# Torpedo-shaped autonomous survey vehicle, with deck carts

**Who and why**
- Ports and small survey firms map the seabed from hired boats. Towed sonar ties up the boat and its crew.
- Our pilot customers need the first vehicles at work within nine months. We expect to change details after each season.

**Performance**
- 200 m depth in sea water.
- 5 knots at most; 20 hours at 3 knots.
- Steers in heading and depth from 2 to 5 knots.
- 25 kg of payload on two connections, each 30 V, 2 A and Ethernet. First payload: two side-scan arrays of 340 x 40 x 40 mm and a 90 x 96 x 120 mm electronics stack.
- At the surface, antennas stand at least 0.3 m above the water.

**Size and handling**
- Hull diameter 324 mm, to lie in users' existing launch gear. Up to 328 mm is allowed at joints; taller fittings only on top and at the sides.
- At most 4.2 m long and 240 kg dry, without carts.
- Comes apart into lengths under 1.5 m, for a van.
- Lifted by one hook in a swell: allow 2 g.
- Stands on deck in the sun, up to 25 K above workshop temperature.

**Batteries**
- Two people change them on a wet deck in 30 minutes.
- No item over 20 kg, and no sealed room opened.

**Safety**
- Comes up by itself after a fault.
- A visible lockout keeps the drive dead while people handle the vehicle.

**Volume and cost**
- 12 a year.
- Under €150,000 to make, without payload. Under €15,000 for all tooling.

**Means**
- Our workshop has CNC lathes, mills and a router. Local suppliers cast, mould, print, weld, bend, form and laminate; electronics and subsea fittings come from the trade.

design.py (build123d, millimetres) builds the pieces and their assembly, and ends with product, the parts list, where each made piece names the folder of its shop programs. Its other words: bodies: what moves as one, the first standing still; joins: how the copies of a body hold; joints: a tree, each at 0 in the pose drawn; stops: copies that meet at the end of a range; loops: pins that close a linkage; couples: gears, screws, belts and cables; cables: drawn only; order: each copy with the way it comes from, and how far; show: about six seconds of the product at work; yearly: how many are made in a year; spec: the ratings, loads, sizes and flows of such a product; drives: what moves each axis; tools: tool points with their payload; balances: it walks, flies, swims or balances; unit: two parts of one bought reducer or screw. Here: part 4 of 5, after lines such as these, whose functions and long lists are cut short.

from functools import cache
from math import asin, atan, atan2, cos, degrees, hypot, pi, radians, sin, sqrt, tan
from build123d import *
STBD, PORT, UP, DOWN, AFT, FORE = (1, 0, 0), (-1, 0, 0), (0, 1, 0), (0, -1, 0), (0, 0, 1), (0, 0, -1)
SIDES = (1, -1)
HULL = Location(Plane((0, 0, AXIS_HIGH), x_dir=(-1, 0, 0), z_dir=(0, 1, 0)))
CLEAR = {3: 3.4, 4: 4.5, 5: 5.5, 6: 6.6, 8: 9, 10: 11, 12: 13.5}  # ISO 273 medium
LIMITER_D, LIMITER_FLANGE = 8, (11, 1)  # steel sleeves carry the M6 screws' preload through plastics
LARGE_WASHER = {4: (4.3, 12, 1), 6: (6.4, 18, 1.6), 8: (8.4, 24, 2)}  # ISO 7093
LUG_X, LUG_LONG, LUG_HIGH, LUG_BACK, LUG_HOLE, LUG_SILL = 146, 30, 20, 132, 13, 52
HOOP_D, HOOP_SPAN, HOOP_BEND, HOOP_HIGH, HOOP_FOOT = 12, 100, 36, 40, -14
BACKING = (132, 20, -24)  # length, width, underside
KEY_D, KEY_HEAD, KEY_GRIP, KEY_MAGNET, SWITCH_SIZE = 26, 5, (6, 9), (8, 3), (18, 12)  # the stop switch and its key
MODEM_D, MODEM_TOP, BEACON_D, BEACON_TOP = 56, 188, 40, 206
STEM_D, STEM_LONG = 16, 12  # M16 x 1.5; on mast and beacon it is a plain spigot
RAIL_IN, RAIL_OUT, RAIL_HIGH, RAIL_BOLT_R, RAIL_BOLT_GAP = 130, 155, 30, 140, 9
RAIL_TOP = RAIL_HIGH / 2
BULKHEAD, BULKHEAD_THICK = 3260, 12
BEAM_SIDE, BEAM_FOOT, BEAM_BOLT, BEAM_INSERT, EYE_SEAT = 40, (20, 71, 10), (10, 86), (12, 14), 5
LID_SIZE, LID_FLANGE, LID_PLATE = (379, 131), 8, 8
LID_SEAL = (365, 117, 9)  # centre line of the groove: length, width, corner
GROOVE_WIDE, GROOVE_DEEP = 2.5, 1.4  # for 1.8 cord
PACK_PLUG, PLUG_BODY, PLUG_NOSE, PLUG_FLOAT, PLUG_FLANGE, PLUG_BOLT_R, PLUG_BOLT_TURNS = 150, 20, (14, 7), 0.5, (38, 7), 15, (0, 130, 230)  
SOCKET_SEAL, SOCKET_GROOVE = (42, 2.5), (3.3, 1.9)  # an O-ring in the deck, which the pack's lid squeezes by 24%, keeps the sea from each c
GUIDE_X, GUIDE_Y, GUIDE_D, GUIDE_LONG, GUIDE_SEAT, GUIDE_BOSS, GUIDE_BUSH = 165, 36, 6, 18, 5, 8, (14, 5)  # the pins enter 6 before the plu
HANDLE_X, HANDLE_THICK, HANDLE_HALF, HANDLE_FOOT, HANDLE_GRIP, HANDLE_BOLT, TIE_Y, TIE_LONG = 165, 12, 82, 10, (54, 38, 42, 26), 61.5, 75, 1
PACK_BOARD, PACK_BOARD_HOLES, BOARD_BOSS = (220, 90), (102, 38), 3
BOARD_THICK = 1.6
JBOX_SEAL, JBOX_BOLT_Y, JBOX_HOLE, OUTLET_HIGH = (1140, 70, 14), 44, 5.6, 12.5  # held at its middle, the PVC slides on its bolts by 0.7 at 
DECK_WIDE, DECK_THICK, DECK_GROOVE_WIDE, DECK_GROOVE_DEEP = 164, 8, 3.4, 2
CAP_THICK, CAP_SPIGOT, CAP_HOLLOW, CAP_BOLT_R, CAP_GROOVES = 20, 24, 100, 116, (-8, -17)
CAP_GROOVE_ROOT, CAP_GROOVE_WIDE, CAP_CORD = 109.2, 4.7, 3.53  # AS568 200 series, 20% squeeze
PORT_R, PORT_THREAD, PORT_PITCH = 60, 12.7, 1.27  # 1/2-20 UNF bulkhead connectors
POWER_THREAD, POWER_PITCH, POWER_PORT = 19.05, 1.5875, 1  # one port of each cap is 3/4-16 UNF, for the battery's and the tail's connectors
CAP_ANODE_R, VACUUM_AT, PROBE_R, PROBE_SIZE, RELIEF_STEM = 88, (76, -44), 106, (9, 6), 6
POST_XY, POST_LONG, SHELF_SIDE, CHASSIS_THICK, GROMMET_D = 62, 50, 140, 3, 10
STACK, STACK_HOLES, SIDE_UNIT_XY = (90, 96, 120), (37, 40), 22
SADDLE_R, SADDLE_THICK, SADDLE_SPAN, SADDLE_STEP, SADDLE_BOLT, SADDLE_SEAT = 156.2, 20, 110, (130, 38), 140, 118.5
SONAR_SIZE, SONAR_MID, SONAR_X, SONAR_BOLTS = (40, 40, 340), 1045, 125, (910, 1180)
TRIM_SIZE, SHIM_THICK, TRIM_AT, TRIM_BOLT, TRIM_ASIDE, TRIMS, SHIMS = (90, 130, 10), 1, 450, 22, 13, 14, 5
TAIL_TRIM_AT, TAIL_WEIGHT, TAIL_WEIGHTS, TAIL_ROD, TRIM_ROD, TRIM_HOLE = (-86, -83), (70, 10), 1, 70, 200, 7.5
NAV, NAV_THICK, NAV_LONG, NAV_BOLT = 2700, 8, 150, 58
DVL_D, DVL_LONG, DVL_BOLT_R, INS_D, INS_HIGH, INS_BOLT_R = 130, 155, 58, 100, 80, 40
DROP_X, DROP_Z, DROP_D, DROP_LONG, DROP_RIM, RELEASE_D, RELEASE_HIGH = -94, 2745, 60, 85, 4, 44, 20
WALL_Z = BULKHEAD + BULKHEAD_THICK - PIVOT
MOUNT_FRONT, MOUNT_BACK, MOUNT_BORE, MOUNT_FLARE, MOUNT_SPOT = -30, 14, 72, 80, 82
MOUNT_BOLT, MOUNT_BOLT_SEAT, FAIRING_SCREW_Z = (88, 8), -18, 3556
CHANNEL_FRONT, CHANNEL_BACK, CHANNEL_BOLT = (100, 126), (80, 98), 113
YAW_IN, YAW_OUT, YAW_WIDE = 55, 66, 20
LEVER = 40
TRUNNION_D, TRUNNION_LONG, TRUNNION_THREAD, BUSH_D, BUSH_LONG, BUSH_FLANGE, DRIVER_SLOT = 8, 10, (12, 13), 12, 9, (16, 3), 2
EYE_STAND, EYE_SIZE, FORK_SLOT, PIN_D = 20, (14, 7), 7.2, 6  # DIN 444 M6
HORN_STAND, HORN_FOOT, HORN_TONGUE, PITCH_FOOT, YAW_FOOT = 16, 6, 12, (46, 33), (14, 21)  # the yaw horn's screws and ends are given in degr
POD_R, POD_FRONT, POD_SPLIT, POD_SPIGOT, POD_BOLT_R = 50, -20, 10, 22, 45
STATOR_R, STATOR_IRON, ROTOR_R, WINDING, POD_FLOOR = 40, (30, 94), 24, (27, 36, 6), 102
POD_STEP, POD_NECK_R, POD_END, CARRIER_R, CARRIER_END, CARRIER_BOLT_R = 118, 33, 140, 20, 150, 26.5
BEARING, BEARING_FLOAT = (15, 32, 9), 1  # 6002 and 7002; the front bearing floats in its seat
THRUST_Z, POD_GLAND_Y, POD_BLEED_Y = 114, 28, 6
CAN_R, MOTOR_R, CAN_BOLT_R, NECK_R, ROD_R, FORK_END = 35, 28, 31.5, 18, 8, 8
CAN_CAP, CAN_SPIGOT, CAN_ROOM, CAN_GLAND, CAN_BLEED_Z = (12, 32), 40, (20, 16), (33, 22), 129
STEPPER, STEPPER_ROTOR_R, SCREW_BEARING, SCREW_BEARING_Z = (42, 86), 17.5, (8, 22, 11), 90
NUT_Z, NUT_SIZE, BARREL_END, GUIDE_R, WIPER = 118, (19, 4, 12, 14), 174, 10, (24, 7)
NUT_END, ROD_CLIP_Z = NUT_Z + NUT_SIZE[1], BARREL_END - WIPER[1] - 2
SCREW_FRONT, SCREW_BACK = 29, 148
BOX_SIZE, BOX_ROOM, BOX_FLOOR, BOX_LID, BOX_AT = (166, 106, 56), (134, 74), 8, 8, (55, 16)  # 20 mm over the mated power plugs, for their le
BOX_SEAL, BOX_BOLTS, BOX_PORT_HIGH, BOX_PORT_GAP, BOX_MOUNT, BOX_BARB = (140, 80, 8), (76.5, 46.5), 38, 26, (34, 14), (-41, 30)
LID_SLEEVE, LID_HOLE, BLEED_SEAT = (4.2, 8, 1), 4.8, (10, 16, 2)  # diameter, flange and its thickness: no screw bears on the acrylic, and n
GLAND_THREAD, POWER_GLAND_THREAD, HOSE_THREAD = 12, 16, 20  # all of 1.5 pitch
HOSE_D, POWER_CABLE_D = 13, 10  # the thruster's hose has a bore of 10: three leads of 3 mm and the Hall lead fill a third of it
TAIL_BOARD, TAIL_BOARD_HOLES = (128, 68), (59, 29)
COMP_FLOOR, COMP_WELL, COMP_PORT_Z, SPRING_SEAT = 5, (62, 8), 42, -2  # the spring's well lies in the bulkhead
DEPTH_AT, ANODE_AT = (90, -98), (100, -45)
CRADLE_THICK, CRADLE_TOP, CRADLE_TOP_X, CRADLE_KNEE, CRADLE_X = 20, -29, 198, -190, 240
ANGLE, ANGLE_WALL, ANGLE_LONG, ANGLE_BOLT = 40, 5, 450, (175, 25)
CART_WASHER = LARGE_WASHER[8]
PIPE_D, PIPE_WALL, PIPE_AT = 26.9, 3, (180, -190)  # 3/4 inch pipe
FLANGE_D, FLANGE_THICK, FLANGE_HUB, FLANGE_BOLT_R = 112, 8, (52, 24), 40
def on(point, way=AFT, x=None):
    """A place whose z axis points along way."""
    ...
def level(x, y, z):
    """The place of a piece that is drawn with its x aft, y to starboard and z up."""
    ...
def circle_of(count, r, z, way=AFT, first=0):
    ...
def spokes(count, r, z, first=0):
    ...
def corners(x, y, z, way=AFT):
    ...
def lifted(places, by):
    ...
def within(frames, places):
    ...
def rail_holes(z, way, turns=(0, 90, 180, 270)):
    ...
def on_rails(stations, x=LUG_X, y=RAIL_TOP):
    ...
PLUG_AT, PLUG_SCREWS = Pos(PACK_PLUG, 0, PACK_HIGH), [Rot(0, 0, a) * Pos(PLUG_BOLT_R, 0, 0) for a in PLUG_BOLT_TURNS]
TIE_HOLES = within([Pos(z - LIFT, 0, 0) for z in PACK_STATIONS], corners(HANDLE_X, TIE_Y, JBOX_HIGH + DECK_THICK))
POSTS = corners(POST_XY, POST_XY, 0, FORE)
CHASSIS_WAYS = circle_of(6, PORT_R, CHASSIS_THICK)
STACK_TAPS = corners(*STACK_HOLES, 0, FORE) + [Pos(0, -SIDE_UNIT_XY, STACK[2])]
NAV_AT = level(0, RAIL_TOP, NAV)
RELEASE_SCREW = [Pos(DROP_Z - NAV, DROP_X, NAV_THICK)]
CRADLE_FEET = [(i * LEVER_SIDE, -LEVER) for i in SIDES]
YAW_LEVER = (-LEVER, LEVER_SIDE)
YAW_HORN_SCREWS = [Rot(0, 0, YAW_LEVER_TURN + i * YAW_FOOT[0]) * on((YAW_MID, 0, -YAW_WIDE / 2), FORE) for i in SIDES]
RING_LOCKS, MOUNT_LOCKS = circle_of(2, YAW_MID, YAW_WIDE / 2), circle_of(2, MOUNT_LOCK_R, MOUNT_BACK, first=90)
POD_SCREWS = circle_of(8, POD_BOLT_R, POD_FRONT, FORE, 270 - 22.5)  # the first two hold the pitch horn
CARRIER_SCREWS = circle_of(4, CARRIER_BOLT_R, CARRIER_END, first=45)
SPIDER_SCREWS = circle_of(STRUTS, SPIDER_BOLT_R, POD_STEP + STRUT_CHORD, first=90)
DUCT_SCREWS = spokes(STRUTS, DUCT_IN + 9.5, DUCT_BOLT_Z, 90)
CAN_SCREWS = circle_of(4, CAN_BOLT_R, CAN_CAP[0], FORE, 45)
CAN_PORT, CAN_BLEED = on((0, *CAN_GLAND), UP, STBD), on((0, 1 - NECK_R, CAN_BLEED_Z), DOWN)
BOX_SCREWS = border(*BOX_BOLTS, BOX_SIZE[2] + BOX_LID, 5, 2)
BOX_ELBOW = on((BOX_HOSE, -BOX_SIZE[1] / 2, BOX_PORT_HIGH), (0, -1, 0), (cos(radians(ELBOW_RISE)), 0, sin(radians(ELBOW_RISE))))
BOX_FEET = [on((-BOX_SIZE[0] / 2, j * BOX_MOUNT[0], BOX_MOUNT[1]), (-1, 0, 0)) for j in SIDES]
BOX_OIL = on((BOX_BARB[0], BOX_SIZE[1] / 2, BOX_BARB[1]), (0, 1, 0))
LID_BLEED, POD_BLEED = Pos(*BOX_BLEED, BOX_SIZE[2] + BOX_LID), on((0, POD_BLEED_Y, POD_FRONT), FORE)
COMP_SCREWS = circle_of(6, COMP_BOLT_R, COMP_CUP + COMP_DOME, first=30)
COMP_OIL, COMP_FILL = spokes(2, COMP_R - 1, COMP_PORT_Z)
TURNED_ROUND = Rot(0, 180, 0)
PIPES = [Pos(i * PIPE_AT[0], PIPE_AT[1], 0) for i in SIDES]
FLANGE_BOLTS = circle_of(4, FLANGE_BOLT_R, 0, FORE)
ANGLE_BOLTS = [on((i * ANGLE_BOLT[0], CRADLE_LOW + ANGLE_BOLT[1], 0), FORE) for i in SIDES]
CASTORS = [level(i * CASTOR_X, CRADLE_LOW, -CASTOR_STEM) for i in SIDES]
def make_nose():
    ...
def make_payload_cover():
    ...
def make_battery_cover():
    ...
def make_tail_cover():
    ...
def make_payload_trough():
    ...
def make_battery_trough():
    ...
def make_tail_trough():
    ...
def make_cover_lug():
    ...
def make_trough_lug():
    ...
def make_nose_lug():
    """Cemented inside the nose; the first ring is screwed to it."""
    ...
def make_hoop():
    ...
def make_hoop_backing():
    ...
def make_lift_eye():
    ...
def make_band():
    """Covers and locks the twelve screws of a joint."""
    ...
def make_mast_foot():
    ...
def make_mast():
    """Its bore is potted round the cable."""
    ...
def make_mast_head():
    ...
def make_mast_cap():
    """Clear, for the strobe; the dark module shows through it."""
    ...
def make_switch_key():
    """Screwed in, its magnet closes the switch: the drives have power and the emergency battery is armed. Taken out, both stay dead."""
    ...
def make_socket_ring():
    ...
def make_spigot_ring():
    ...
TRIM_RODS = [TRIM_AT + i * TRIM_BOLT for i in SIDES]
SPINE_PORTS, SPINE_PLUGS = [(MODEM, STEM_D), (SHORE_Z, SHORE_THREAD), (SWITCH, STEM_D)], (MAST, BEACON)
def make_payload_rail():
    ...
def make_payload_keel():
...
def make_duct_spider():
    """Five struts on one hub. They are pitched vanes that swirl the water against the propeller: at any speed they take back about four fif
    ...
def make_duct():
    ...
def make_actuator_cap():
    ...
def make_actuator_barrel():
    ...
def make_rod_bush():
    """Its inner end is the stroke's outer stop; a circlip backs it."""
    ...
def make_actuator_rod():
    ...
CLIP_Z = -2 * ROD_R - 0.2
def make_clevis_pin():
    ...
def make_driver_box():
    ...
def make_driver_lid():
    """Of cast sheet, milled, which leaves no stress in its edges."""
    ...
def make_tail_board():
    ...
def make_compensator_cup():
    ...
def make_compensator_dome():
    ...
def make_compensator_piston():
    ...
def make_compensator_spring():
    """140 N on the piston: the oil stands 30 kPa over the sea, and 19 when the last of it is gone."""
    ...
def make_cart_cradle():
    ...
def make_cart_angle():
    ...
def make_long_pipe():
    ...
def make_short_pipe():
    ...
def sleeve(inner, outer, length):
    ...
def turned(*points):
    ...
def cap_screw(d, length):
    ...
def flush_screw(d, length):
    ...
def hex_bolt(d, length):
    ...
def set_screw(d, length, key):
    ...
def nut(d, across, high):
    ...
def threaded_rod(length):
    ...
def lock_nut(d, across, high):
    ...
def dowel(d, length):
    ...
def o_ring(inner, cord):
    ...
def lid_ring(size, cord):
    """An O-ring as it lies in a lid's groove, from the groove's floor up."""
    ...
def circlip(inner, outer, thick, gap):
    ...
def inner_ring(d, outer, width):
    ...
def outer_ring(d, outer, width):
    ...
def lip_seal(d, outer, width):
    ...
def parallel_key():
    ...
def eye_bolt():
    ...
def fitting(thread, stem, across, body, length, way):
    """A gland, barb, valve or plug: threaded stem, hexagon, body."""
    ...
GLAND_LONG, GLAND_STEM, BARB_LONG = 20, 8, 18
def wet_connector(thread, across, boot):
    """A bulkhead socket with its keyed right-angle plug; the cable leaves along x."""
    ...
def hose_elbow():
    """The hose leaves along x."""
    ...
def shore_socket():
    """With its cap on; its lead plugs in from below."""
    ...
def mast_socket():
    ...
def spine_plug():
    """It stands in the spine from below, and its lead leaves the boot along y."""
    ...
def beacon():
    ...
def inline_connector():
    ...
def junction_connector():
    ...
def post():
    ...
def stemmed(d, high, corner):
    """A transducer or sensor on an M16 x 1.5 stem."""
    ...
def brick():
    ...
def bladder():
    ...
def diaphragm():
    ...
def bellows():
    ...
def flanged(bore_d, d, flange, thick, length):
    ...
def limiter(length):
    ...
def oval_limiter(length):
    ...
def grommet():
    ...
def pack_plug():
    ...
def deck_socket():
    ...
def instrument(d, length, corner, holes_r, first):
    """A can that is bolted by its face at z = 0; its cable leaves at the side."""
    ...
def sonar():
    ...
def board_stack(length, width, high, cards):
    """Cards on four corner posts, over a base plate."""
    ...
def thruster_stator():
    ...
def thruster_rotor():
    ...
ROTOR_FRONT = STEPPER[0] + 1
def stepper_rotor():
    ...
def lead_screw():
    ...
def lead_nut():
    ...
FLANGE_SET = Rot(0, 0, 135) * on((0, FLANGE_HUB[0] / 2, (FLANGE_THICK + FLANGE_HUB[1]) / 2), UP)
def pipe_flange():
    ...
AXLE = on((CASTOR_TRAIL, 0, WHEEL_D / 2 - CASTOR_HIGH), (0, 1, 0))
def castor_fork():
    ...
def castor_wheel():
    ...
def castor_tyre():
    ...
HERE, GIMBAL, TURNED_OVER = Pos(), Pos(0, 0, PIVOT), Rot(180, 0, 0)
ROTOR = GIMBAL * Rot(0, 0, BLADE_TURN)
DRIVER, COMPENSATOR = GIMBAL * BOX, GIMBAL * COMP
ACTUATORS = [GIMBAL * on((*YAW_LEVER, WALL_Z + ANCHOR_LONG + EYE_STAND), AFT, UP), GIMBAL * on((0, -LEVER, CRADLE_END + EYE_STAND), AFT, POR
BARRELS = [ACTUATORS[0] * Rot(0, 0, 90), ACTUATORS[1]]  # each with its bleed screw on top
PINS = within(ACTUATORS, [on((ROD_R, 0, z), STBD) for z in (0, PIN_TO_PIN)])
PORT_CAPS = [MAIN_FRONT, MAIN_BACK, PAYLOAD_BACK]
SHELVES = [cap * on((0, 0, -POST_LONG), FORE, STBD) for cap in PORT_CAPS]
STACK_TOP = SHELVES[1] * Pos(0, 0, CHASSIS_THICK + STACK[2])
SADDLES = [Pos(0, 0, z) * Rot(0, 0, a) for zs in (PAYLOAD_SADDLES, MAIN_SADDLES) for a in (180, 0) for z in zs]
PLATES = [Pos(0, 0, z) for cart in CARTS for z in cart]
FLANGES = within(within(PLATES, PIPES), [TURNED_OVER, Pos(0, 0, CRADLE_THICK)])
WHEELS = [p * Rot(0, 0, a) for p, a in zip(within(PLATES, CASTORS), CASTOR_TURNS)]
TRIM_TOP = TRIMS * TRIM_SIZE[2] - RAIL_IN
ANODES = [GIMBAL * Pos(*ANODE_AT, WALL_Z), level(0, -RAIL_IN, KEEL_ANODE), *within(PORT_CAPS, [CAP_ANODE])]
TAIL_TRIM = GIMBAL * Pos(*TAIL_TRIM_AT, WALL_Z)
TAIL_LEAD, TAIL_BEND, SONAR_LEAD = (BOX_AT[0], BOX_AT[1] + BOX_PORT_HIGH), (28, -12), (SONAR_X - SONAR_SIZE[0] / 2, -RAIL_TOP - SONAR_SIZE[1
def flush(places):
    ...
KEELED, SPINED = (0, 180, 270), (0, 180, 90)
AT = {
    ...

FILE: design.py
    "Post": within(PORT_CAPS, POSTS), "Power board": SHELVES[:1], "Chassis": SHELVES[1:], "Grommet": within(SHELVES[1:], CHASSIS_WAYS),
    "Shelf screw": [s * p for s, thick in zip(SHELVES, (BOARD_THICK, CHASSIS_THICK, CHASSIS_THICK)) for p in corners(POST_XY, POST_XY, thick)],
    "Processor stack": lifted(SHELVES[1:2], CHASSIS_THICK), "Sonar processor": lifted(SHELVES[2:], CHASSIS_THICK), "Stack screw": within(SHELVES[1:], corners(*STACK_HOLES, 0, FORE)),
    "Compass": [STACK_TOP * Pos(0, SIDE_UNIT_XY, 0)], "Emergency battery": [STACK_TOP * Pos(0, -SIDE_UNIT_XY, 0)],
    "Saddle": SADDLES, "Saddle sleeve": within(SADDLES, SADDLE_SCREWS),
    "Sonar array": [Pos(i * SONAR_X, SONAR_LEAD[1], SONAR_MID) * Rot(0, 90 - 90 * i, 0) for i in SIDES], "Sonar screw": on_rails(SONAR_BOLTS, SADDLE_BOLT - 3),
    "Trim weight": [level(TRIM_ASIDE, k * TRIM_SIZE[2] - RAIL_IN, TRIM_AT) for k in range(TRIMS)], "Trim shim": [level(TRIM_ASIDE, TRIM_TOP + k * SHIM_THICK, TRIM_AT) for k in range(SHIMS)],
    "Trim rod": [level(0, TRIM_ROD - RAIL_OUT, z) for z in TRIM_RODS], "Tail rod": lifted([TAIL_TRIM], TAIL_ROD - BULKHEAD_THICK), "Tail weight": [TAIL_TRIM * Pos(0, 0, k * TAIL_WEIGHT[1]) for k in range(TAIL_WEIGHTS)],
    "Trim nut": [level(0, TRIM_TOP + SHIMS * SHIM_THICK, z) for z in TRIM_RODS] + lifted([TAIL_TRIM], TAIL_WEIGHTS * TAIL_WEIGHT[1]),
    # navigation bay
    "Nav plate": [NAV_AT], "Nav screw": within([NAV_AT], corners(NAV_BOLT, SADDLE_BOLT, NAV_THICK) + RELEASE_SCREW),
    "Inertial unit": lifted([NAV_AT], NAV_THICK), "Inertial screw": within([NAV_AT], flush(circle_of(4, INS_BOLT_R, 0, FORE))),
    "Doppler log": [NAV_AT * TURNED_OVER], "Log screw": within([NAV_AT], circle_of(4, DVL_BOLT_R, NAV_THICK, first=45)),
    "Release magnet": [on((DROP_X, RAIL_TOP, DROP_Z), DOWN)], "Drop weight": [level(DROP_X, RAIL_TOP - RELEASE_HIGH, DROP_Z)], "Drop guide": [Pos(0, 0, DROP_Z)],
    # tail frame
    "Bulkhead": [GIMBAL], "Tail channel": [GIMBAL, GIMBAL * Rot(0, 0, 180)], "Gimbal mount": [GIMBAL], "Yaw anchor": [GIMBAL * Pos(*YAW_LEVER, WALL_Z)],
    "Bulkhead screw": rail_holes(BULKHEAD + BULKHEAD_THICK, AFT, SPINED) + corners(CHANNEL_BOLT, RAIL_BOLT_GAP, BULKHEAD, FORE) + [on((*YAW_LEVER, BULKHEAD), FORE)],
    "Mount screw": within([GIMBAL], corners(*MOUNT_BOLT, MOUNT_BOLT_SEAT)),
    "Depth sensor": [GIMBAL * Pos(*DEPTH_AT, WALL_Z)], "Anode": ANODES, "Anode screw": lifted(ANODES, 10),
    "Box screw": within([DRIVER], lifted(BOX_FEET, BULKHEAD_THICK)),
    "Driver box": [DRIVER], "Driver lid": [DRIVER], "Driver ring": [DRIVER * Pos(0, 0, BOX_SIZE[2] - GROOVE_DEEP)], "Driver lid sleeve": within([DRIVER], BOX_SCREWS),
    "Driver lid screw": within([DRIVER], lifted(BOX_SCREWS, LID_SLEEVE[2])), "Bleed seat": [DRIVER * LID_BLEED], "Seat nut": [DRIVER * LID_BLEED * Pos(0, 0, -BOX_LID) * TURNED_OVER],
    "Tail board": [DRIVER * Pos(0, 0, BOX_FLOOR + BOARD_BOSS)], "Tail board screw": within([DRIVER], corners(*TAIL_BOARD_HOLES, BOX_FLOOR + BOARD_BOSS + BOARD_THICK)),
    "Hose barb": [DRIVER * BOX_OIL, COMPENSATOR * COMP_OIL], "Fill valve": [COMPENSATOR * COMP_FILL], "Hose elbow": [DRIVER * BOX_ELBOW],
    "Bleed screw": lifted([DRIVER * LID_BLEED], BLEED_SEAT[2]) + [GIMBAL * POD_BLEED] + within(BARRELS, [CAN_BLEED]),
    "Compensator cup": [COMPENSATOR], "Compensator dome": [COMPENSATOR], "Compensator piston": [COMPENSATOR], "Diaphragm": [COMPENSATOR],
    "Compensator spring": lifted([COMPENSATOR], SPRING_SEAT), "Compensator screw": within([COMPENSATOR], COMP_SCREWS),
    # gimbal
    "Yaw ring": [GIMBAL], "Pitch cradle": [GIMBAL * Pos(0, -LEVER, 0)], "Cradle screw": [GIMBAL * Pos(*foot, YAW_WIDE / 2) for foot in CRADLE_FEET],
    "Pivot bush": within([GIMBAL], spokes(2, YAW_OUT - 1, 0, 90) + spokes(2, POD_R - 1, 0)),
    "Trunnion": within([GIMBAL], lifted(spokes(2, YAW_OUT - 1, 0, 90) + spokes(2, POD_R - 1, 0), BUSH_FLANGE[1] + 0.1)),
    "Trunnion lock": within([GIMBAL], lifted(MOUNT_LOCKS, YAW_WIDE / 2 - MOUNT_BACK) + RING_LOCKS),
    "Yaw horn": [GIMBAL], "Yaw horn screw": within([GIMBAL], lifted(YAW_HORN_SCREWS, HORN_FOOT)), "Pitch horn": [GIMBAL], "Pitch horn screw": within([GIMBAL], lifted(POD_SCREWS[:2], HORN_FOOT)),
    "Eye bolt": ACTUATORS, "Eye nut": lifted(ACTUATORS, -EYE_STAND), "Clevis pin": PINS, "Clevis clip": lifted(PINS, CLIP_Z - 0.75),
    # actuators
    "Actuator cap": ACTUATORS, "Actuator barrel": BARRELS, "Actuator rod": ACTUATORS, "Rod bush": ACTUATORS, "Lead screw": ACTUATORS, "Lead nut": ACTUATORS,
    "Stepper stator": lifted(ACTUATORS, STEPPER[0]), "Stepper rotor": ACTUATORS, "Rotor nut": lifted(ACTUATORS, ROTOR_FRONT - 3.2),
    "Screw bearing outer": lifted(ACTUATORS, SCREW_BEARING_Z), "Screw bearing inner": lifted(ACTUATORS, SCREW_BEARING_Z), "Bore circlip": lifted(ACTUATORS, SCREW_BEARING_Z - 1),
    "Encoder": lifted(ACTUATORS, CAN_ROOM[1]), "Encoder magnet": lifted(ACTUATORS, SCREW_FRONT - 3), "Rod seal": lifted(ACTUATORS, BARREL_END - WIPER[1]),
    "Bush circlip": lifted(ACTUATORS, ROD_CLIP_Z), "Actuator ring": lifted(ACTUATORS, CAN_CAP[1] + 4.5), "Actuator screw": within(ACTUATORS, CAN_SCREWS),
    # thruster
    "Pod": [GIMBAL], "Pod cap": [GIMBAL], "Pod ring": lifted([GIMBAL], POD_SPLIT + 6), "Pod screw": within([GIMBAL], POD_SCREWS[2:]), "Thruster stator": [GIMBAL],
    "Thruster rotor": [ROTOR], "Prop shaft": [ROTOR], "Key": within([ROTOR], KEY_SEATS), "Shaft circlip": lifted([ROTOR], THRUST_Z + 2 * BEARING[2]), "Thrust washer": lifted([ROTOR], SHAFT_SHOULDER),
    "Front bearing outer": lifted([GIMBAL], POD_SPIGOT - BEARING[2]), "Front bearing inner": lifted([GIMBAL], POD_SPIGOT - BEARING[2]),
    "Thrust bearing outer": [GIMBAL * Pos(0, 0, THRUST_Z + k * BEARING[2]) for k in (0, 1)], "Thrust bearing inner": [GIMBAL * Pos(0, 0, THRUST_Z + k * BEARING[2]) for k in (0, 1)],
    "Seal carrier": [GIMBAL], "Carrier ring": lifted([GIMBAL], THRUST_Z + 2 * BEARING[2] + 3.5), "Shaft seal": lifted([GIMBAL], CARRIER_END - LIP_SEAL[1]),

    "Carrier screw": within([GIMBAL], flush(CARRIER_SCREWS)), "Duct spider": [GIMBAL], "Spider screw": within([GIMBAL], lifted(SPIDER_SCREWS, -4.5)),
    "Duct": [GIMBAL], "Duct screw": within([GIMBAL], flush(DUCT_SCREWS)), "Propeller": [ROTOR], "Spinner": [ROTOR], "Spinner screw": lifted([ROTOR], SPINNER_SEAT),
    # carts
    "Cart cradle": PLATES, "Cart angle": within(PLATES, [TURNED_ROUND]), "Pipe flange": FLANGES, "Pipe screw": within(FLANGES[::2], lifted([FLANGE_SET], PIPE_D / 2 + 12 - FLANGE_HUB[0] / 2)),
    "Long pipe": within(PLATES[0:4:2], lifted(PIPES, -FLANGE_HUB[1])), "Short pipe": within(PLATES[4:5], lifted(PIPES, -FLANGE_HUB[1])),
    "Flange bolt": within(PLATES, within(PIPES, lifted(FLANGE_BOLTS, FLANGE_THICK))), "Angle bolt": within(PLATES, lifted(ANGLE_BOLTS, ANGLE_WALL)),
    "Cart nut": within(PLATES, [p * TURNED_OVER for p in within(PIPES, lifted(FLANGE_BOLTS, -CRADLE_THICK - FLANGE_THICK)) + lifted(ANGLE_BOLTS, -CRADLE_THICK - CART_WASHER[2])]),
    "Cart washer": within(PLATES, [p * TURNED_OVER for p in lifted(ANGLE_BOLTS, -CRADLE_THICK)]),
    "Castor fork": WHEELS, "Castor wheel": within(WHEELS, [AXLE]), "Castor tyre": within(WHEELS, [AXLE]), "Castor nut": within(PLATES, lifted(CASTORS, ANGLE_WALL)),
}

AT.update({f"{seat} screw": lifted(AT[f"{seat} sleeve"], LIMITER_FLANGE[1]) for seat in ("Hoop", "Cover", "Saddle")})


def copies(name, piece):
    return [HULL * place * piece for place in AT[name]]


if __name__ == "__main__":
    assembly = Compound(children=[
        *copies("Nose", make_nose()),  # Nose
        *copies("Nose lug", make_nose_lug()),  # Nose lug
        *copies("Nose screw", cap_screw(6, 35)),  # Nose screw
        *copies("Hoop", make_hoop()),  # Hoop
        *copies("Hoop backing", make_hoop_backing()),  # Hoop backing
        *copies("Hoop sleeve", limiter(HOOP_FOOT - BACKING[2])),  # Hoop sleeve
        *copies("Hoop screw", cap_screw(6, 20)),  # Hoop screw
        *copies("Payload cover", make_payload_cover()),  # Payload cover
        *copies("Battery cover", make_battery_cover()),  # Battery cover
        *copies("Tail cover", make_tail_cover()),  # Tail cover
        *copies("Payload trough", make_payload_trough()),  # Payload trough
        *copies("Battery trough", make_battery_trough()),  # Battery trough
        *copies("Tail trough", make_tail_trough()),  # Tail trough
        *copies("Cover lug", make_cover_lug()),  # Cover lug
        *copies("Cover sleeve", oval_limiter(LUG_HIGH)),  # Cover sleeve
        *copies("Cover screw", cap_screw(6, 35)),  # Cover screw
        *copies("Trough lug", make_trough_lug()),  # Trough lug
        *copies("Trough washer", sleeve(*LARGE_WASHER[6])),  # Trough washer
        *copies("Trough screw", cap_screw(6, 50)),  # Trough screw
        *copies("Tail screw", flush_screw(4, 12)),  # Tail screw
        *copies("Socket ring", make_socket_ring()),  # Socket ring
        *copies("Spigot ring", make_spigot_ring()),  # Spigot ring
        *copies("Joint screw", flush_screw(6, 16)),  # Joint screw
        *copies("Joint dowel", dowel(4, 12)),  # Joint dowel
        *copies("Band", make_band()),  # Band
        *copies("Band screw", cap_screw(4, 16)),  # Band screw
        *copies("Band nut", lock_nut(4, 7, 3.2)),  # Band nut
        *copies("Payload rail", make_payload_rail()),  # Payload rail
        *copies("Battery rail", make_battery_rail()),  # Battery rail
        *copies("Tail rail", make_tail_rail()),  # Tail rail
        *copies("Payload keel", make_payload_keel()),  # Payload keel
        *copies("Battery keel", make_battery_keel()),  # Battery keel
        *copies("Tail spine", make_tail_spine()),  # Tail spine
        *copies("Rail screw", cap_screw(6, 35)),  # Rail screw
        *copies("Horn screw", cap_screw(8, 40)),  # Horn screw
        *copies("Bay arch", make_bay_arch()),  # Bay arch
        *copies("Arch screw", flush_screw(6, 40)),  # Arch screw
        *copies("Leg screw", flush_screw(6, 25)),  # Leg screw
        *copies("Lift beam", make_lift_beam()),  # Lift beam
        *copies("Beam insert", sleeve(8, *BEAM_INSERT)),  # Beam insert
        *copies("Beam screw", flush_screw(8, 25)),  # Beam screw
        *copies("Lift eye", make_lift_eye()),  # Lift eye
        *copies("Eye screw", cap_screw(10, 55)),  # Eye screw
        *copies("Top foam", make_top_foam()),  # Top foam
        *copies("Middle foam", make_middle_foam()),  # Middle foam
        *copies("Cover foam", make_cover_foam()),  # Cover foam
        *copies("Side foam", make_side_foam()),  # Side foam
        *copies("Payload foam", make_payload_foam()),  # Payload foam
        *copies("Bilge foam", make_bilge_foam()),  # Bilge foam
        *copies("Nav foam", make_nav_foam()),  # Nav foam
        *copies("Collar foam", make_collar_foam()),  # Collar foam
        *copies("End foam", make_end_foam()),  # End foam
        *copies("Ring foam", make_ring_foam()),  # Ring foam
        *copies("Log foam", make_log_foam()),  # Log foam
        *copies("Tail foam", make_tail_foam()),  # Tail foam
        *copies("Cone foam", make_cone_foam()),  # Cone foam
        *copies("Flank foam", make_flank_foam()),  # Flank foam
        *copies("Belly foam", make_belly_foam()),  # Belly foam
        *copies("Mast foot", make_mast_foot()),  # Mast foot
        *copies("Mast", make_mast()),  # Mast
        *copies("Mast head", make_mast_head()),  # Mast head
        *copies("Mast cap", make_mast_cap()),  # Mast cap
        *copies("Antenna", sleeve(0, 44, 18)),  # Antenna
        *copies("Mast socket", mast_socket()),  # Mast socket
        *copies("Modem transducer", stemmed(MODEM_D, MODEM_TOP - RAIL_OUT, 8)),  # Modem transducer
        *copies("Beacon", beacon()),  # Beacon
        *copies("Spine plug", spine_plug()),  # Spine plug
        *copies("Foot screw", cap_screw(4, 16)),  # Foot screw
        *copies("Magnetic switch", stemmed(*SWITCH_SIZE, 1)),  # Magnetic switch
        *copies("Switch key", make_switch_key()),  # Switch key
        *copies("Key magnet", sleeve(0, *KEY_MAGNET)),  # Key magnet
        *copies("Pack case", make_pack_case()),  # Pack case
        *copies("Pack lid", make_pack_lid()),  # Pack lid
        *copies("Guide bush", make_guide_bush()),  # Guide bush
        *copies("Lid ring", lid_ring(LID_SEAL, 1.8)),  # Lid ring
        *copies("Lid screw", cap_screw(3, 16)),  # Lid screw
        *copies("Pack end plate", make_pack_end_plate()),  # Pack end plate
        *copies("Bladder", bladder()),  # Bladder
        *copies("End plate screw", flush_screw(3, 12)),  # End plate screw
        *copies("Brick", brick()),  # Brick
        *copies("Pack board", make_pack_board()),  # Pack board
        *copies("Pack board screw", cap_screw(3, 6)),  # Pack board screw
        *copies("Pack plug", pack_plug()),  # Pack plug
        *copies("Plug screw", flush_screw(3, 12)),  # Plug screw
        *copies("Fill plug", set_screw(8, 8, 4)),  # Fill plug
        *copies("Relief valve", fitting(PORT_THREAD, RELIEF_STEM, 19, 17, 8, 0)),  # Relief valve
        *copies("Pack handle", make_pack_handle()),  # Pack handle
        *copies("Handle screw", cap_screw(4, 20)),  # Handle screw
        *copies("Tie rod", threaded_rod(TIE_LONG)),  # Tie rod
        *copies("Tie nut", lock_nut(6, 10, 5.2)),  # Tie nut
        *copies("Jam nut", nut(6, 10, 3.2)),  # Jam nut
        *copies("Junction box", make_junction_box()),  # Junction box
        *copies("Pack deck", make_pack_deck()),  # Pack deck
        *copies("Deck ring", lid_ring(JBOX_SEAL, 2.6)),  # Deck ring
        *copies("Deck screw", flush_screw(4, 40)),  # Deck screw
        *copies("Deck washer", sleeve(*LARGE_WASHER[4])),  # Deck washer
        *copies("Deck nut", lock_nut(4, 7, 3.2)),  # Deck nut
        *copies("Deck socket", deck_socket()),  # Deck socket
        *copies("Socket seal", o_ring(*SOCKET_SEAL)),  # Socket seal
        *copies("Guide pin", dowel(GUIDE_D, GUIDE_LONG)),  # Guide pin
        *copies("Bus bar", make_bus_bar()),  # Bus bar
        *copies("Bar screw", cap_screw(3, 10)),  # Bar screw
        *copies("Keel screw", flush_screw(6, 40)),  # Keel screw
        *copies("Oil bellows", bellows()),  # Oil bellows
        *copies("Junction connector", junction_connector()),  # Junction connector
        *copies("Inline connector", inline_connector()),  # Inline connector
        *copies("Gland", fitting(GLAND_THREAD, GLAND_STEM, 15, 15, GLAND_LONG, 7.4)),  # Gland
        *copies("Power gland", fitting(POWER_GLAND_THREAD, GLAND_STEM, 19, 19, GLAND_LONG, POWER_CABLE_D + 0.4)),  # Power gland
        *copies("Hose gland", fitting(HOSE_THREAD, GLAND_STEM, 24, 23, GLAND_LONG, HOSE_D + 0.4)),  # Hose gland
        *copies("Housing tube", make_housing_tube()),  # Housing tube
        *copies("Port cap", make_port_cap()),  # Port cap
        *copies("Blank cap", make_blank_cap()),  # Blank cap
        *copies("Cap ring", o_ring(2 * CAP_GROOVE_ROOT, CAP_CORD)),  # Cap ring
        *copies("Cap screw", cap_screw(4, 30)),  # Cap screw
        *copies("Wet connector", wet_connector(PORT_THREAD, 19, 7)),  # Wet connector
        *copies("Power connector", wet_connector(POWER_THREAD, 25, 8.5)),  # Power connector
        *copies("Port plug", fitting(PORT_THREAD, 12, 19, 17, 6, 0)),  # Port plug
        *copies("Large port plug", fitting(POWER_THREAD, 12, 25, 23, 6, 0)),  # Large port plug
        *copies("Leak probe", sleeve(0, *PROBE_SIZE)),  # Leak probe
        *copies("Post", post()),  # Post
        *copies("Power board", make_power_board()),  # Power board
        *copies("Chassis", make_chassis()),  # Chassis
        *copies("Grommet", grommet()),  # Grommet
        *copies("Shelf screw", cap_screw(4, 10)),  # Shelf screw
        *copies("Processor stack", board_stack(*STACK, 7)),  # Processor stack
        *copies("Sonar processor", board_stack(*STACK, 5)),  # Sonar processor
        *copies("Stack screw", cap_screw(4, 10)),  # Stack screw
        *copies("Compass", sleeve(0, 30, 12)),  # Compass
        *copies("Emergency battery", turned((0, -8), (2, -8), (2, 0), (22, 0), (22, 40, 2), (0, 40))),  # Emergency battery
        *copies("Saddle", make_saddle()),  # Saddle
        *copies("Saddle sleeve", limiter(SADDLE_STEP[1] - RAIL_TOP)),  # Saddle sleeve
        *copies("Saddle screw", cap_screw(6, 35)),  # Saddle screw
        *copies("Sonar array", sonar()),  # Sonar array
        *copies("Sonar screw", cap_screw(6, 45)),  # Sonar screw
        *copies("Trim weight", make_trim_weight()),  # Trim weight
        *copies("Trim shim", make_trim_shim()),  # Trim shim
        *copies("Trim rod", threaded_rod(TRIM_ROD)),  # Trim rod
        *copies("Tail weight", make_tail_weight()),  # Tail weight
        *copies("Tail rod", threaded_rod(TAIL_ROD)),  # Tail rod
        *copies("Trim nut", lock_nut(6, 10, 5.2)),  # Trim nut
        *copies("Nav plate", make_nav_plate()),  # Nav plate
        *copies("Nav screw", cap_screw(6, 20)),  # Nav screw
        *copies("Inertial unit", instrument(INS_D, INS_HIGH, 3, INS_BOLT_R, 0)),  # Inertial unit
        *copies("Inertial screw", flush_screw(5, 16)),  # Inertial screw
        *copies("Doppler log", instrument(DVL_D, DVL_LONG, 10, DVL_BOLT_R, 45)),  # Doppler log
        *copies("Log screw", cap_screw(5, 16)),  # Log screw
        *copies("Release magnet", instrument(RELEASE_D, RELEASE_HIGH, 1, 0, 0)),  # Release magnet
        *copies("Drop weight", make_drop_weight()),  # Drop weight
        *copies("Drop guide", make_drop_guide()),  # Drop guide
        *copies("Shore socket", shore_socket()),  # Shore socket
        *copies("Bulkhead", make_bulkhead()),  # Bulkhead
        *copies("Tail channel", make_tail_channel()),  # Tail channel
        *copies("Gimbal mount", make_gimbal_mount()),  # Gimbal mount
        *copies("Yaw anchor", make_yaw_anchor()),  # Yaw anchor
        *copies("Bulkhead screw", cap_screw(6, 25)),  # Bulkhead screw
        *copies("Mount screw", cap_screw(5, 25)),  # Mount screw
        *copies("Depth sensor", stemmed(30, 70, 4)),  # Depth sensor
        *copies("Anode", sleeve(CLEAR[6], 40, 10)),  # Anode
        *copies("Anode screw", cap_screw(6, 20)),  # Anode screw
        *copies("Box screw", cap_screw(6, 20)),  # Box screw
        *copies("Driver box", make_driver_box()),  # Driver box
        *copies("Driver lid", make_driver_lid()),  # Driver lid
        *copies("Driver ring", lid_ring(BOX_SEAL, 1.8)),  # Driver ring
        *copies("Driver lid sleeve", flanged(3.2, *LID_SLEEVE, BOX_LID)),  # Driver lid sleeve
        *copies("Driver lid screw", cap_screw(3, 16)),  # Driver lid screw
        *copies("Bleed seat", flanged(6, *BLEED_SEAT, BOX_LID + 6)),  # Bleed seat
        *copies("Seat nut", nut(BLEED_SEAT[0], 17, 4)),  # Seat nut
        *copies("Tail board", make_tail_board()),  # Tail board
        *copies("Tail board screw", cap_screw(3, 6)),  # Tail board screw
        *copies("Hose barb", fitting(10, 8, 13, 5, BARB_LONG, 3.5)),  # Hose barb
        *copies("Hose elbow", hose_elbow()),  # Hose elbow
        *copies("Fill valve", fitting(8, 6, 12, 10, 16, 0)),  # Fill valve
        *copies("Bleed screw", cap_screw(6, 6)),  # Bleed screw
        *copies("Compensator cup", make_compensator_cup()),  # Compensator cup
        *copies("Compensator dome", make_compensator_dome()),  # Compensator dome
        *copies("Compensator piston", make_compensator_piston()),  # Compensator piston
        *copies("Diaphragm", diaphragm()),  # Diaphragm
        *copies("Compensator spring", make_compensator_spring()),  # Compensator spring
        *copies("Compensator screw", cap_screw(4, 65)),  # Compensator screw
        *copies("Yaw ring", make_yaw_ring()),  # Yaw ring
        *copies("Pitch cradle", make_pitch_cradle()),  # Pitch cradle
        *copies("Cradle screw", cap_screw(5, 30)),  # Cradle screw
        *copies("Pivot bush", make_pivot_bush()),  # Pivot bush
        *copies("Trunnion", make_trunnion()),  # Trunnion
        *copies("Trunnion lock", set_screw(3, 4, 1.5)),  # Trunnion lock
        *copies("Yaw horn", make_yaw_horn()),  # Yaw horn
        *copies("Yaw horn screw", cap_screw(4, 16)),  # Yaw horn screw
        *copies("Pitch horn", make_pitch_horn()),  # Pitch horn
        *copies("Pitch horn screw", cap_screw(4, 45)),  # Pitch horn screw
        *copies("Eye bolt", eye_bolt()),  # Eye bolt
        *copies("Eye nut", nut(6, 10, 3.2)),  # Eye nut
        *copies("Clevis pin", make_clevis_pin()),  # Clevis pin
        *copies("Clevis clip", circlip(5, 11, 0.7, 4.1)),  # Clevis clip
        *copies("Actuator cap", make_actuator_cap()),  # Actuator cap
        *copies("Actuator barrel", make_actuator_barrel()),  # Actuator barrel
        *copies("Actuator rod", make_actuator_rod()),  # Actuator rod
        *copies("Rod bush", make_rod_bush()),  # Rod bush
        *copies("Lead screw", lead_screw()),  # Lead screw
        *copies("Lead nut", lead_nut()),  # Lead nut
        *copies("Stepper stator", sleeve(2 * STEPPER_ROTOR_R + 1, 2 * MOTOR_R - 0.04, STEPPER[1] - STEPPER[0])),  # Stepper stator
        *copies("Stepper rotor", stepper_rotor()),  # Stepper rotor
        *copies("Rotor nut", nut(6, 10, 3.2)),  # Rotor nut
        *copies("Screw bearing outer", outer_ring(*SCREW_BEARING)),  # Screw bearing outer
        *copies("Screw bearing inner", inner_ring(*SCREW_BEARING)),  # Screw bearing inner
        *copies("Bore circlip", circlip(18.5, 23, 1, 5)),  # Bore circlip
        *copies("Bush circlip", circlip(20.8, 25.2, 1.15, 5)),  # Bush circlip
        *copies("Encoder", sleeve(0, 26, 8)),  # Encoder
        *copies("Encoder magnet", sleeve(0, 6, 3)),  # Encoder magnet
        *copies("Rod seal", lip_seal(2 * ROD_R, *WIPER)),  # Rod seal
        *copies("Actuator ring", o_ring(2 * MOTOR_R - 2.4, 1.5)),  # Actuator ring
        *copies("Actuator screw", cap_screw(3, 30)),  # Actuator screw
        *copies("Pod", make_pod()),  # Pod
        *copies("Pod cap", make_pod_cap()),  # Pod cap
        *copies("Pod ring", o_ring(2 * STATOR_R - 4, 2.5)),  # Pod ring
        *copies("Pod screw", cap_screw(4, 40)),  # Pod screw
        *copies("Thruster stator", thruster_stator()),  # Thruster stator
        *copies("Thruster rotor", thruster_rotor()),  # Thruster rotor
        *copies("Prop shaft", make_prop_shaft()),  # Prop shaft
        *copies("Key", parallel_key()),  # Key
        *copies("Shaft circlip", circlip(14.3, 19, 1, 2)),  # Shaft circlip
        *copies("Front bearing outer", outer_ring(*BEARING)),  # Front bearing outer
        *copies("Front bearing inner", inner_ring(*BEARING)),  # Front bearing inner
        *copies("Thrust bearing outer", outer_ring(*BEARING)),  # Thrust bearing outer
        *copies("Thrust bearing inner", inner_ring(*BEARING)),  # Thrust bearing inner
        *copies("Seal carrier", make_seal_carrier()),  # Seal carrier
        *copies("Carrier ring", o_ring(2 * CARRIER_R - 2.4, 1.5)),  # Carrier ring
        *copies("Shaft seal", lip_seal(BEARING[0], *LIP_SEAL)),  # Shaft seal
        *copies("Carrier screw", flush_screw(4, 20)),  # Carrier screw
        *copies("Duct spider", make_duct_spider()),  # Duct spider
        *copies("Spider screw", cap_screw(4, 30)),  # Spider screw
        *copies("Duct", make_duct()),  # Duct
        *copies("Duct screw", flush_screw(4, 20)),  # Duct screw
        *copies("Thrust washer", make_thrust_washer()),  # Thrust washer
        *copies("Propeller", make_propeller()),  # Propeller
        *copies("Spinner", make_spinner()),  # Spinner
        *copies("Spinner screw", cap_screw(5, 25)),  # Spinner screw
        *copies("Cart cradle", make_cart_cradle()),  # Cart cradle
        *copies("Cart angle", make_cart_angle()),  # Cart angle
        *copies("Pipe flange", pipe_flange()),  # Pipe flange
        *copies("Pipe screw", set_screw(8, 12, 4)),  # Pipe screw
        *copies("Long pipe", make_long_pipe()),  # Long pipe
        *copies("Short pipe", make_short_pipe()),  # Short pipe
        *copies("Flange bolt", hex_bolt(8, 45)),  # Flange bolt
        *copies("Angle bolt", hex_bolt(8, 35)),  # Angle bolt
        *copies("Cart washer", sleeve(*CART_WASHER)),  # Cart washer
        *copies("Cart nut", nut(8, 13, 6.8)),  # Cart nut
        *copies("Castor fork", castor_fork()),  # Castor fork
        *copies("Castor wheel", castor_wheel()),  # Castor wheel
        *copies("Castor tyre", castor_tyre()),  # Castor tyre
        *copies("Castor nut", nut(12, 18, 10.8)),  # Castor nut
    ])


# ---------------------------------------------------------------- the product

AL, STEEL, POM = "aluminium 6061-T6", "stainless steel 316", "acetal (POM)"
YELLOW, BLACK, ANODISED, PALE = "#f5c400 plastic", "black plastic", "black anodised aluminium", "#efe3c2 foam"


def made(material, finish, *pieces, **more):
    return {name: {"folder": name.lower().replace(" ", "_"), "material": material, "finish": finish, **more} for name in pieces}


def standard(size, *pieces):
    return {name: {"bought": size, "material": STEEL, "finish": "stainless steel"} for name in pieces}


def unit(name, grams, finish, material=None, *threads, **more):
    return {"bought": name, "grams": grams, "finish": finish, **({"material": material} if material else {}), **({"threads": list(threads)} if threads else {}), **more}


def seal(name):
    return {"bought": name, "material": "rubber NBR", "finish": "black rubber"}


def thread(d, pitch, length, place=HERE, male=False):
    """A thread that runs down from a place."""
    return {"male": male, "d": d, "pitch": pitch, "from": tuple(place.position), "to": tuple((place * Pos(0, 0, -length)).position)}


def stem(d, pitch, length, z=0):
    return thread(d, pitch, length, Pos(0, 0, z), True)


def tapped(places, d, pitch, length):
    return [thread(d, pitch, length, p) for p in places]


STEM = stem(STEM_D, 1.5, STEM_LONG)
BASE_HOLE = thread(6, 1, 14, TURNED_OVER)
STACK_THREADS = tapped(STACK_TAPS, 4, 0.7, 10)
THRUSTER, STEPPER_MOTOR = "frameless brushless motor 80 x 76 with Hall sensors, 30 V 470 W, 5 N m at 900 rpm", "frameless hybrid stepper motor 56 x 44, 30 V 2 A, 1.26 N m"
SCREW_SET, CASTOR = "lead screw Tr8x1.5 with machined end and bronze nut", "braked swivel castor 140 x 32 with M12 stem"
PIECES = {
    **made("ABS", YELLOW, "Nose", "Payload cover", "Payload trough", "Battery cover", "Battery trough", "Tail cover", "Tail trough"),
    **made("ABS", BLACK, "Nose lug", "Cover lug", "Trough lug", "Hoop backing"),
    **made(STEEL, "polished stainless steel", "Hoop", "Lift eye"), **made(STEEL, "polished stainless steel", "Band", flexible=True),
    **made(STEEL, "stainless steel", "Prop shaft", "Actuator rod", "Clevis pin", "Thrust washer", "Trim weight", "Trim shim"),
    **made(AL, ANODISED, "Payload keel", threads=tapped([on((RAIL_OUT, 0, z), STBD) for z in TRIM_RODS], 6, 1, RAIL_OUT - RAIL_IN)),
    **made(STEEL, "stainless steel", "Trunnion", threads=[stem(TRUNNION_THREAD[0], 1, TRUNNION_THREAD[1], TRUNNION_THREAD[1])]),
    **made(AL, "#f2502a paint", "Mast"), **made(AL, "#8c2a20 anodised aluminium", "Mast foot"),
    **made("PVC", "#f2502a plastic", "Mast head"), **made("acrylic", "clear", "Mast cap"),
    **made(AL, ANODISED, "Socket ring", "Spigot ring", "Payload rail", "Battery rail", "Battery keel", "Tail rail", "Bay arch", "Lift beam", "Nav plate", "Yaw anchor",
           "Pack lid", "Pack end plate", "Pack handle", "Pod", "Pod cap", "Seal carrier", "Duct spider", "Actuator cap", "Actuator barrel", "Pitch cradle", "Spinner", "Compensator dome"),
    **made(AL, ANODISED, "Tail spine", threads=[thread(d, 1.5, RAIL_OUT - RAIL_IN, on((RAIL_OUT, 0, z), STBD)) for z, d in SPINE_PORTS]),
    **made(AL, ANODISED, "Bulkhead", threads=[thread(6, 1, BULKHEAD_THICK, Pos(*TAIL_TRIM_AT, WALL_Z))]),
    **made(AL, ANODISED, "Pack deck", threads=tapped(TIE_HOLES, 6, 1, DECK_THICK)),
    **made(AL, ANODISED, "Gimbal mount", threads=tapped(spokes(2, MOUNT_SPOT, 0, 90), TRUNNION_THREAD[0], 1, MOUNT_SPOT - MOUNT_BORE)),
    **made(AL, ANODISED, "Yaw ring", threads=tapped(spokes(2, YAW_OUT, 0), TRUNNION_THREAD[0], 1, YAW_OUT - YAW_IN)),
    **made(AL, "#8d9094 anodised aluminium", "Housing tube", "Port cap", "Blank cap", "Driver box"), **made(AL, "#b5524a anodised aluminium", "Tail channel"),
    **made(AL, "aluminium", "Chassis", "Cart angle", "Long pipe", "Short pipe"),
    **made(POM, BLACK, "Duct", "Propeller", "Saddle", "Compensator cup", "Compensator piston"),
    **made("PVC", "#40444f plastic", "Pack case", "Junction box"), **made(POM, "white plastic", "Pivot bush", "Rod bush"), **made("acrylic", "clear", "Driver lid"),
    **made("foam", PALE, "Top foam", "Middle foam", "Cover foam", "Side foam", "Payload foam", "Bilge foam", "Nav foam", "Collar foam", "End foam", "Ring foam", "Log foam", "Tail foam"),
    **made("HDPE", BLACK, "Cart cradle"), **made("copper", "copper", "Bus bar"), **made("mild steel S235", "zinc steel", "Drop weight"),
    **made("stainless steel 304", "stainless steel", "Compensator spring"),
    **made("FR4", "red plastic", "Pack board"), **made("FR4", "green plastic", "Power board", "Tail board"),
    **made("foam", PALE, "Flank foam", "Belly foam"), **made("ABS", BLACK, "Drop guide"), **made(STEEL, "stainless steel", "Tail weight"),
    **made("PVC", YELLOW, "Switch key", threads=[stem(STEM_D, 1.5, STEM_LONG - 3, -3)]), **made(STEEL, "stainless steel", "Yaw horn", "Pitch horn", "Guide bush"), **made("foam", PALE, "Cone foam"),
    **standard("ISO4762 M3x6", "Pack board screw", "Tail board screw"), **standard("ISO4762 M3x16", "Lid screw", "Driver lid screw"), **standard("ISO4762 M3x30", "Actuator screw"),
    **standard("ISO4762 M3x10", "Bar screw"), **standard("ISO4762 M4x10", "Shelf screw", "Stack screw"), **standard("ISO4762 M4x16", "Band screw", "Foot screw", "Yaw horn screw"), **standard("ISO4762 M4x20", "Handle screw"),
    **standard("ISO4762 M4x30", "Cap screw", "Spider screw"), **standard("ISO4762 M4x40", "Pod screw"), **standard("ISO4762 M4x45", "Pitch horn screw"), **standard("ISO4762 M4x65", "Compensator screw"),
    **standard("ISO4762 M5x16", "Log screw"), **standard("ISO4762 M5x25", "Mount screw", "Spinner screw"), **standard("ISO4762 M5x30", "Cradle screw"),
    **standard("ISO4762 M6x20", "Hoop screw", "Nav screw", "Box screw", "Anode screw"), **standard("ISO4762 M6x25", "Bulkhead screw"), **standard("ISO10642 M6x40", "Arch screw", "Keel screw"),
    **standard("ISO4762 M6x35", "Nose screw", "Cover screw", "Rail screw", "Saddle screw"), **standard("ISO4762 M6x45", "Sonar screw"), **standard("ISO4762 M6x50", "Trough screw"),
    **standard("ISO10642 M8x25", "Beam screw"), **standard("ISO4762 M8x40", "Horn screw"), **standard("ISO10642 M4x40", "Deck screw"), **standard("ISO10642 M6x25", "Leg screw"), **standard("ROD M6x70", "Tail rod"),
    **standard("ROD M6x185", "Tie rod"), **standard("ROD M6x200", "Trim rod"), **standard("ISO7040 M6", "Tie nut", "Trim nut"), **standard("ISO4762 M10x55", "Eye screw"),
    **standard("ISO10642 M3x12", "End plate screw", "Plug screw"), **standard("ISO10642 M4x12", "Tail screw"), **standard("ISO10642 M4x20", "Carrier screw", "Duct screw"),
    **standard("ISO10642 M5x16", "Inertial screw"), **standard("ISO10642 M6x16", "Joint screw"), **standard("ISO4017 M8x45", "Flange bolt"), **standard("ISO4017 M8x35", "Angle bolt"),
    **standard("ISO4026 M3x4", "Trunnion lock"), **standard("ISO4026 M8x12", "Pipe screw"), **standard("ISO2338 4x12", "Joint dowel"), **standard("ISO2338 6x18", "Guide pin"),
    **standard("ISO10511 M4", "Band nut", "Deck nut"), **standard("ISO4032 M8", "Cart nut"), **standard("ISO4032 M12", "Castor nut"), **standard("ISO4035 M6", "Eye nut", "Rotor nut", "Jam nut"), **standard("DIN6799 5", "Clevis clip"),
    **standard("parallel key DIN 6885 A 4 x 4 x 25", "Key"), **standard("large washer ISO 7093 8.4 x 24 x 2", "Cart washer"),
    **standard("large washer ISO 7093 6.4 x 18 x 1.6", "Trough washer"), **standard("large washer ISO 7093 4.3 x 12 x 1", "Deck washer"),
    **standard("flanged knurled compression limiter M6, 8 x 10", "Hoop sleeve"), **standard("flanged oval compression limiter M6, 8 x 11 x 20", "Cover sleeve"),
    **standard("flanged knurled compression limiter M6, 8 x 23", "Saddle sleeve"), **standard("flanged compression limiter M3, 4.2 x 8", "Driver lid sleeve"),
    "Encoder magnet": {"bought": "MAGNET 6x3"}, "Key magnet": {"bought": "MAGNET 8x3"},
    "Cap ring": seal("ORING 218.4x3.53"), "Pod ring": seal("ORING 76x2.5"), "Carrier ring": seal("ORING 37.6x1.5"), "Actuator ring": seal("ORING 53.6x1.5"), "Socket seal": seal("ORING 42x2.5"),
    "Lid ring": seal("O-ring 300 x 1.8 NBR"), "Deck ring": seal("O-ring 760 x 2.6 NBR"), "Driver ring": seal("O-ring 134 x 1.8 NBR"),
    "Shaft seal": seal("spring-loaded shaft seal DIN 3760 15 x 26 x 7 NBR"), "Rod seal": seal("rod seal with wiper 16 x 24 x 7 NBR"),
    "Grommet": seal("push-in grommet 10 x 7 NBR"), "Bladder": seal("top-hat oil bladder 100 x 21 NBR"), "Diaphragm": seal("rolling diaphragm 80 x 74 NBR"),
    "Shaft circlip": unit("circlip DIN 471 15 x 1", 0.7, "stainless steel", "stainless spring steel 301", flexible=True),
    "Bore circlip": unit("circlip DIN 472 22 x 1", 1.1, "stainless steel", "stainless spring steel 301", flexible=True),
    "Bush circlip": unit("plain snap ring for a 24 bore, 2.2 x 1.15", 1.4, "stainless steel", "stainless spring steel 301", flexible=True),
    "Front bearing outer": {"bought": "BEARING 6002"}, "Front bearing inner": {"bought": "BEARING 6002"},
    **{f"Thrust bearing {ring}": unit("stainless angular contact ball bearing 7002, 15 x 32 x 9", grams, "stainless steel") for ring, grams in (("outer", 21), ("inner", 9))},
    **{f"Screw bearing {ring}": unit("stainless double-row angular contact ball bearing 30/8, 8 x 22 x 11", grams, "stainless steel") for ring, grams in (("outer", 14), ("inner", 6))},
    "Thruster stator": unit(THRUSTER, 1350, "copper"), "Thruster rotor": unit(THRUSTER, 720, "steel"),
    "Stepper stator": unit(STEPPER_MOTOR, 420, "copper"), "Stepper rotor": unit(STEPPER_MOTOR, 270, "steel"),
    "Lead screw": unit(SCREW_SET, 44, "stainless steel", STEEL, stem(6, 1, ROTOR_FRONT + 1 - SCREW_FRONT, ROTOR_FRONT + 1)), "Lead nut": unit(SCREW_SET, 15, "bronze", "phosphor bronze"),
    "Encoder": unit("potted multi-turn magnetic encoder 26 x 8 with motor terminals, 5 V", 9, BLACK),
    "Eye bolt": unit("eye bolt DIN 444 B M6 x 30, A4-70", 11, "stainless steel", STEEL, stem(6, 1, 18, 8 - EYE_STAND)),
    "Beam insert": unit("key-locking thread insert M8 in M12 x 1.25, 14 long", 7, "stainless steel", STEEL, stem(BEAM_INSERT[0], 1.25, BEAM_INSERT[1], BEAM_INSERT[1]), thread(8, 1.25, BEAM_INSERT[1], Pos(0, 0, BEAM_INSERT[1]))),
    "Gland": unit("oil-tight gland M12 x 1.5 with O-ring, for an oil-filled hose of 6", 16, "stainless steel", STEEL, stem(GLAND_THREAD, 1.5, GLAND_STEM)),
    "Power gland": unit("oil-tight cable gland M16 x 1.5 with O-ring, for 6 to 10", 28, "stainless steel", STEEL, stem(POWER_GLAND_THREAD, 1.5, GLAND_STEM)),
    "Hose gland": unit("oil-tight gland M20 x 1.5 with O-ring, for an oil-filled hose of 13", 42, "stainless steel", STEEL, stem(HOSE_THREAD, 1.5, GLAND_STEM)),
    "Hose elbow": unit("adjustable elbow gland M20 x 1.5 with O-ring, for an oil-filled hose of 13", 85, "stainless steel", STEEL, stem(HOSE_THREAD, 1.5, GLAND_STEM)),
    "Fill valve": unit("self-sealing oil fill valve M8 x 1 with O-ring and cap", 11, "stainless steel", STEEL, stem(8, 1, 6)),
    "Bleed seat": unit("through-wall bleed seat M10 x 1, tapped M6, with an O-ring under its flange", 9, "stainless steel", STEEL, stem(BLEED_SEAT[0], 1, 6, -BOX_LID), thread(6, 1, 8, Pos(0, 0, BLEED_SEAT[2]))),
    "Seat nut": unit("nylon panel nut M10 x 1", 0.8, "white plastic", "PA6", thread(BLEED_SEAT[0], 1, 4, Pos(0, 0, 4))),
    "Bleed screw": unit("bleed screw M6 x 6 with an O-ring under its head", 4, "stainless steel", STEEL, stem(6, 1, 6)),
    "Relief valve": unit("subsea pressure relief valve 1/2-20 with O-ring, opens outward at 70 kPa", 22, "stainless steel", STEEL, stem(PORT_THREAD, PORT_PITCH, RELIEF_STEM)),
    "Fill plug": unit("taper plug DIN 906 M8 x 1 with thread sealant", 2.5, "stainless steel", STEEL, stem(8, 1, 8)),
    "Oil bellows": unit("NBR bellows oil compensator 26 x 66, 25 cm3, sealed M12 x 1.5 stem", 25, "black rubber", None, stem(GLAND_THREAD, 1.5, GLAND_STEM)),
    "Hose barb": unit("hose barb M10 x 1 for a bore of 4, with O-ring and ear clamp", 10, "stainless steel", STEEL, stem(10, 1, 8)),
    "Wet connector": unit("wet-mate bulkhead connector 1/2-20 with keyed right-angle plug, 300 V 25 A", 55, "black rubber", STEEL, stem(PORT_THREAD, PORT_PITCH, CAP_THICK)),
    "Power connector": unit("wet-mate power connector 3/4-16 with keyed right-angle plug, 300 V 60 A and serial line", 130, "black rubber", STEEL, stem(POWER_THREAD, POWER_PITCH, CAP_THICK)),
    "Junction connector": unit("wet-mate power connector M16 x 1.5 with keyed straight plug and locking sleeve, 300 V 60 A and serial line", 110, "black rubber", STEEL, stem(POWER_GLAND_THREAD, 1.5, GLAND_STEM)),
    "Inline connector": unit("wet-mate inline plug and socket, six contacts, 300 V 5 A and Ethernet", 35, "black rubber"),
    "Spine plug": unit("miniature wet-mate plug with a moulded side lead, four contacts, 3 A", 9, "black rubber"),
    "Large port plug": unit("blanking plug 3/4-16 with O-ring", 48, "stainless steel", STEEL, stem(POWER_THREAD, POWER_PITCH, 12)),
    "Leak probe": unit("leak probe 9 x 6, two contacts under a sponge, 5 V", 1, BLACK), "Mast socket": unit("miniature wet-mate socket, four contacts, 3 A", 4, "black rubber"),
    "Port plug": unit("blanking and vacuum test plug 1/2-20 with O-ring", 25, "stainless steel", STEEL, stem(PORT_THREAD, PORT_PITCH, 12)),
    "Pack plug": unit("subsea wet-mate battery plug, flanged, with gasket and rubber-sleeved pins, 2 x 40 A and serial line", 30, BLACK, None, *tapped(lifted(PLUG_SCREWS, -LID_PLATE), 3, 0.5, PLUG_FLANGE[1] - 1)),

    "Deck socket": unit("subsea wet-mate battery socket, flanged, with gasket and floating sealed contacts, 2 x 40 A and serial line", 25, BLACK, None, *tapped(lifted(PLUG_SCREWS, -DECK_THICK), 3, 0.5, PLUG_FLANGE[1] - 1)),
    "Post": unit("hexagon spacer M4 x 50, male and female", 16, "brass", None, stem(4, 0.7, 8), thread(4, 0.7, 12, Pos(0, 0, POST_LONG))),
    "Brick": unit("pressure-tolerant lithium-polymer block of 16 pouch cells with thermistor, 3.7 V 50 Ah", 1200, "#3a2a22 plastic"),
    "Processor stack": unit("PC/104 stack: processor, Ethernet switch, serial ports and analogue inputs, 5 V 10 W", 900, "green paint", None, *STACK_THREADS),
    "Sonar processor": unit("side-scan sonar transceiver and recorder stack, 30 V 35 W", 2200, "green paint", None, *STACK_THREADS),
    "Compass": unit("potted three-axis compass module, 5 V", 25, BLACK), "Emergency battery": unit("emergency battery of three lithium-ion cells with 10 A protection and balancer, 11.1 V 1 Ah, M4 stud", 130, "blue plastic", None, stem(4, 0.7, 8)),
    "Sonar array": unit("side-scan sonar transducer array 340 x 40 x 40, 600 kHz", 1500, BLACK, None, *tapped([on((SADDLE_BOLT - 3 - SONAR_X, SONAR_SIZE[1] / 2, z - SONAR_MID), UP) for z in SONAR_BOLTS], 6, 1, 20)),
    "Doppler log": unit("Doppler velocity log 130 x 155, 30 V 8 W", 2900, BLACK, None, *tapped(circle_of(4, DVL_BOLT_R, 0, FORE, 45), 5, 0.8, 14)),
    "Inertial unit": unit("subsea inertial navigation unit 100 x 80, 12 V 12 W", 1000, BLACK, None, *tapped(circle_of(4, INS_BOLT_R, 0, FORE), 5, 0.8, 14)),
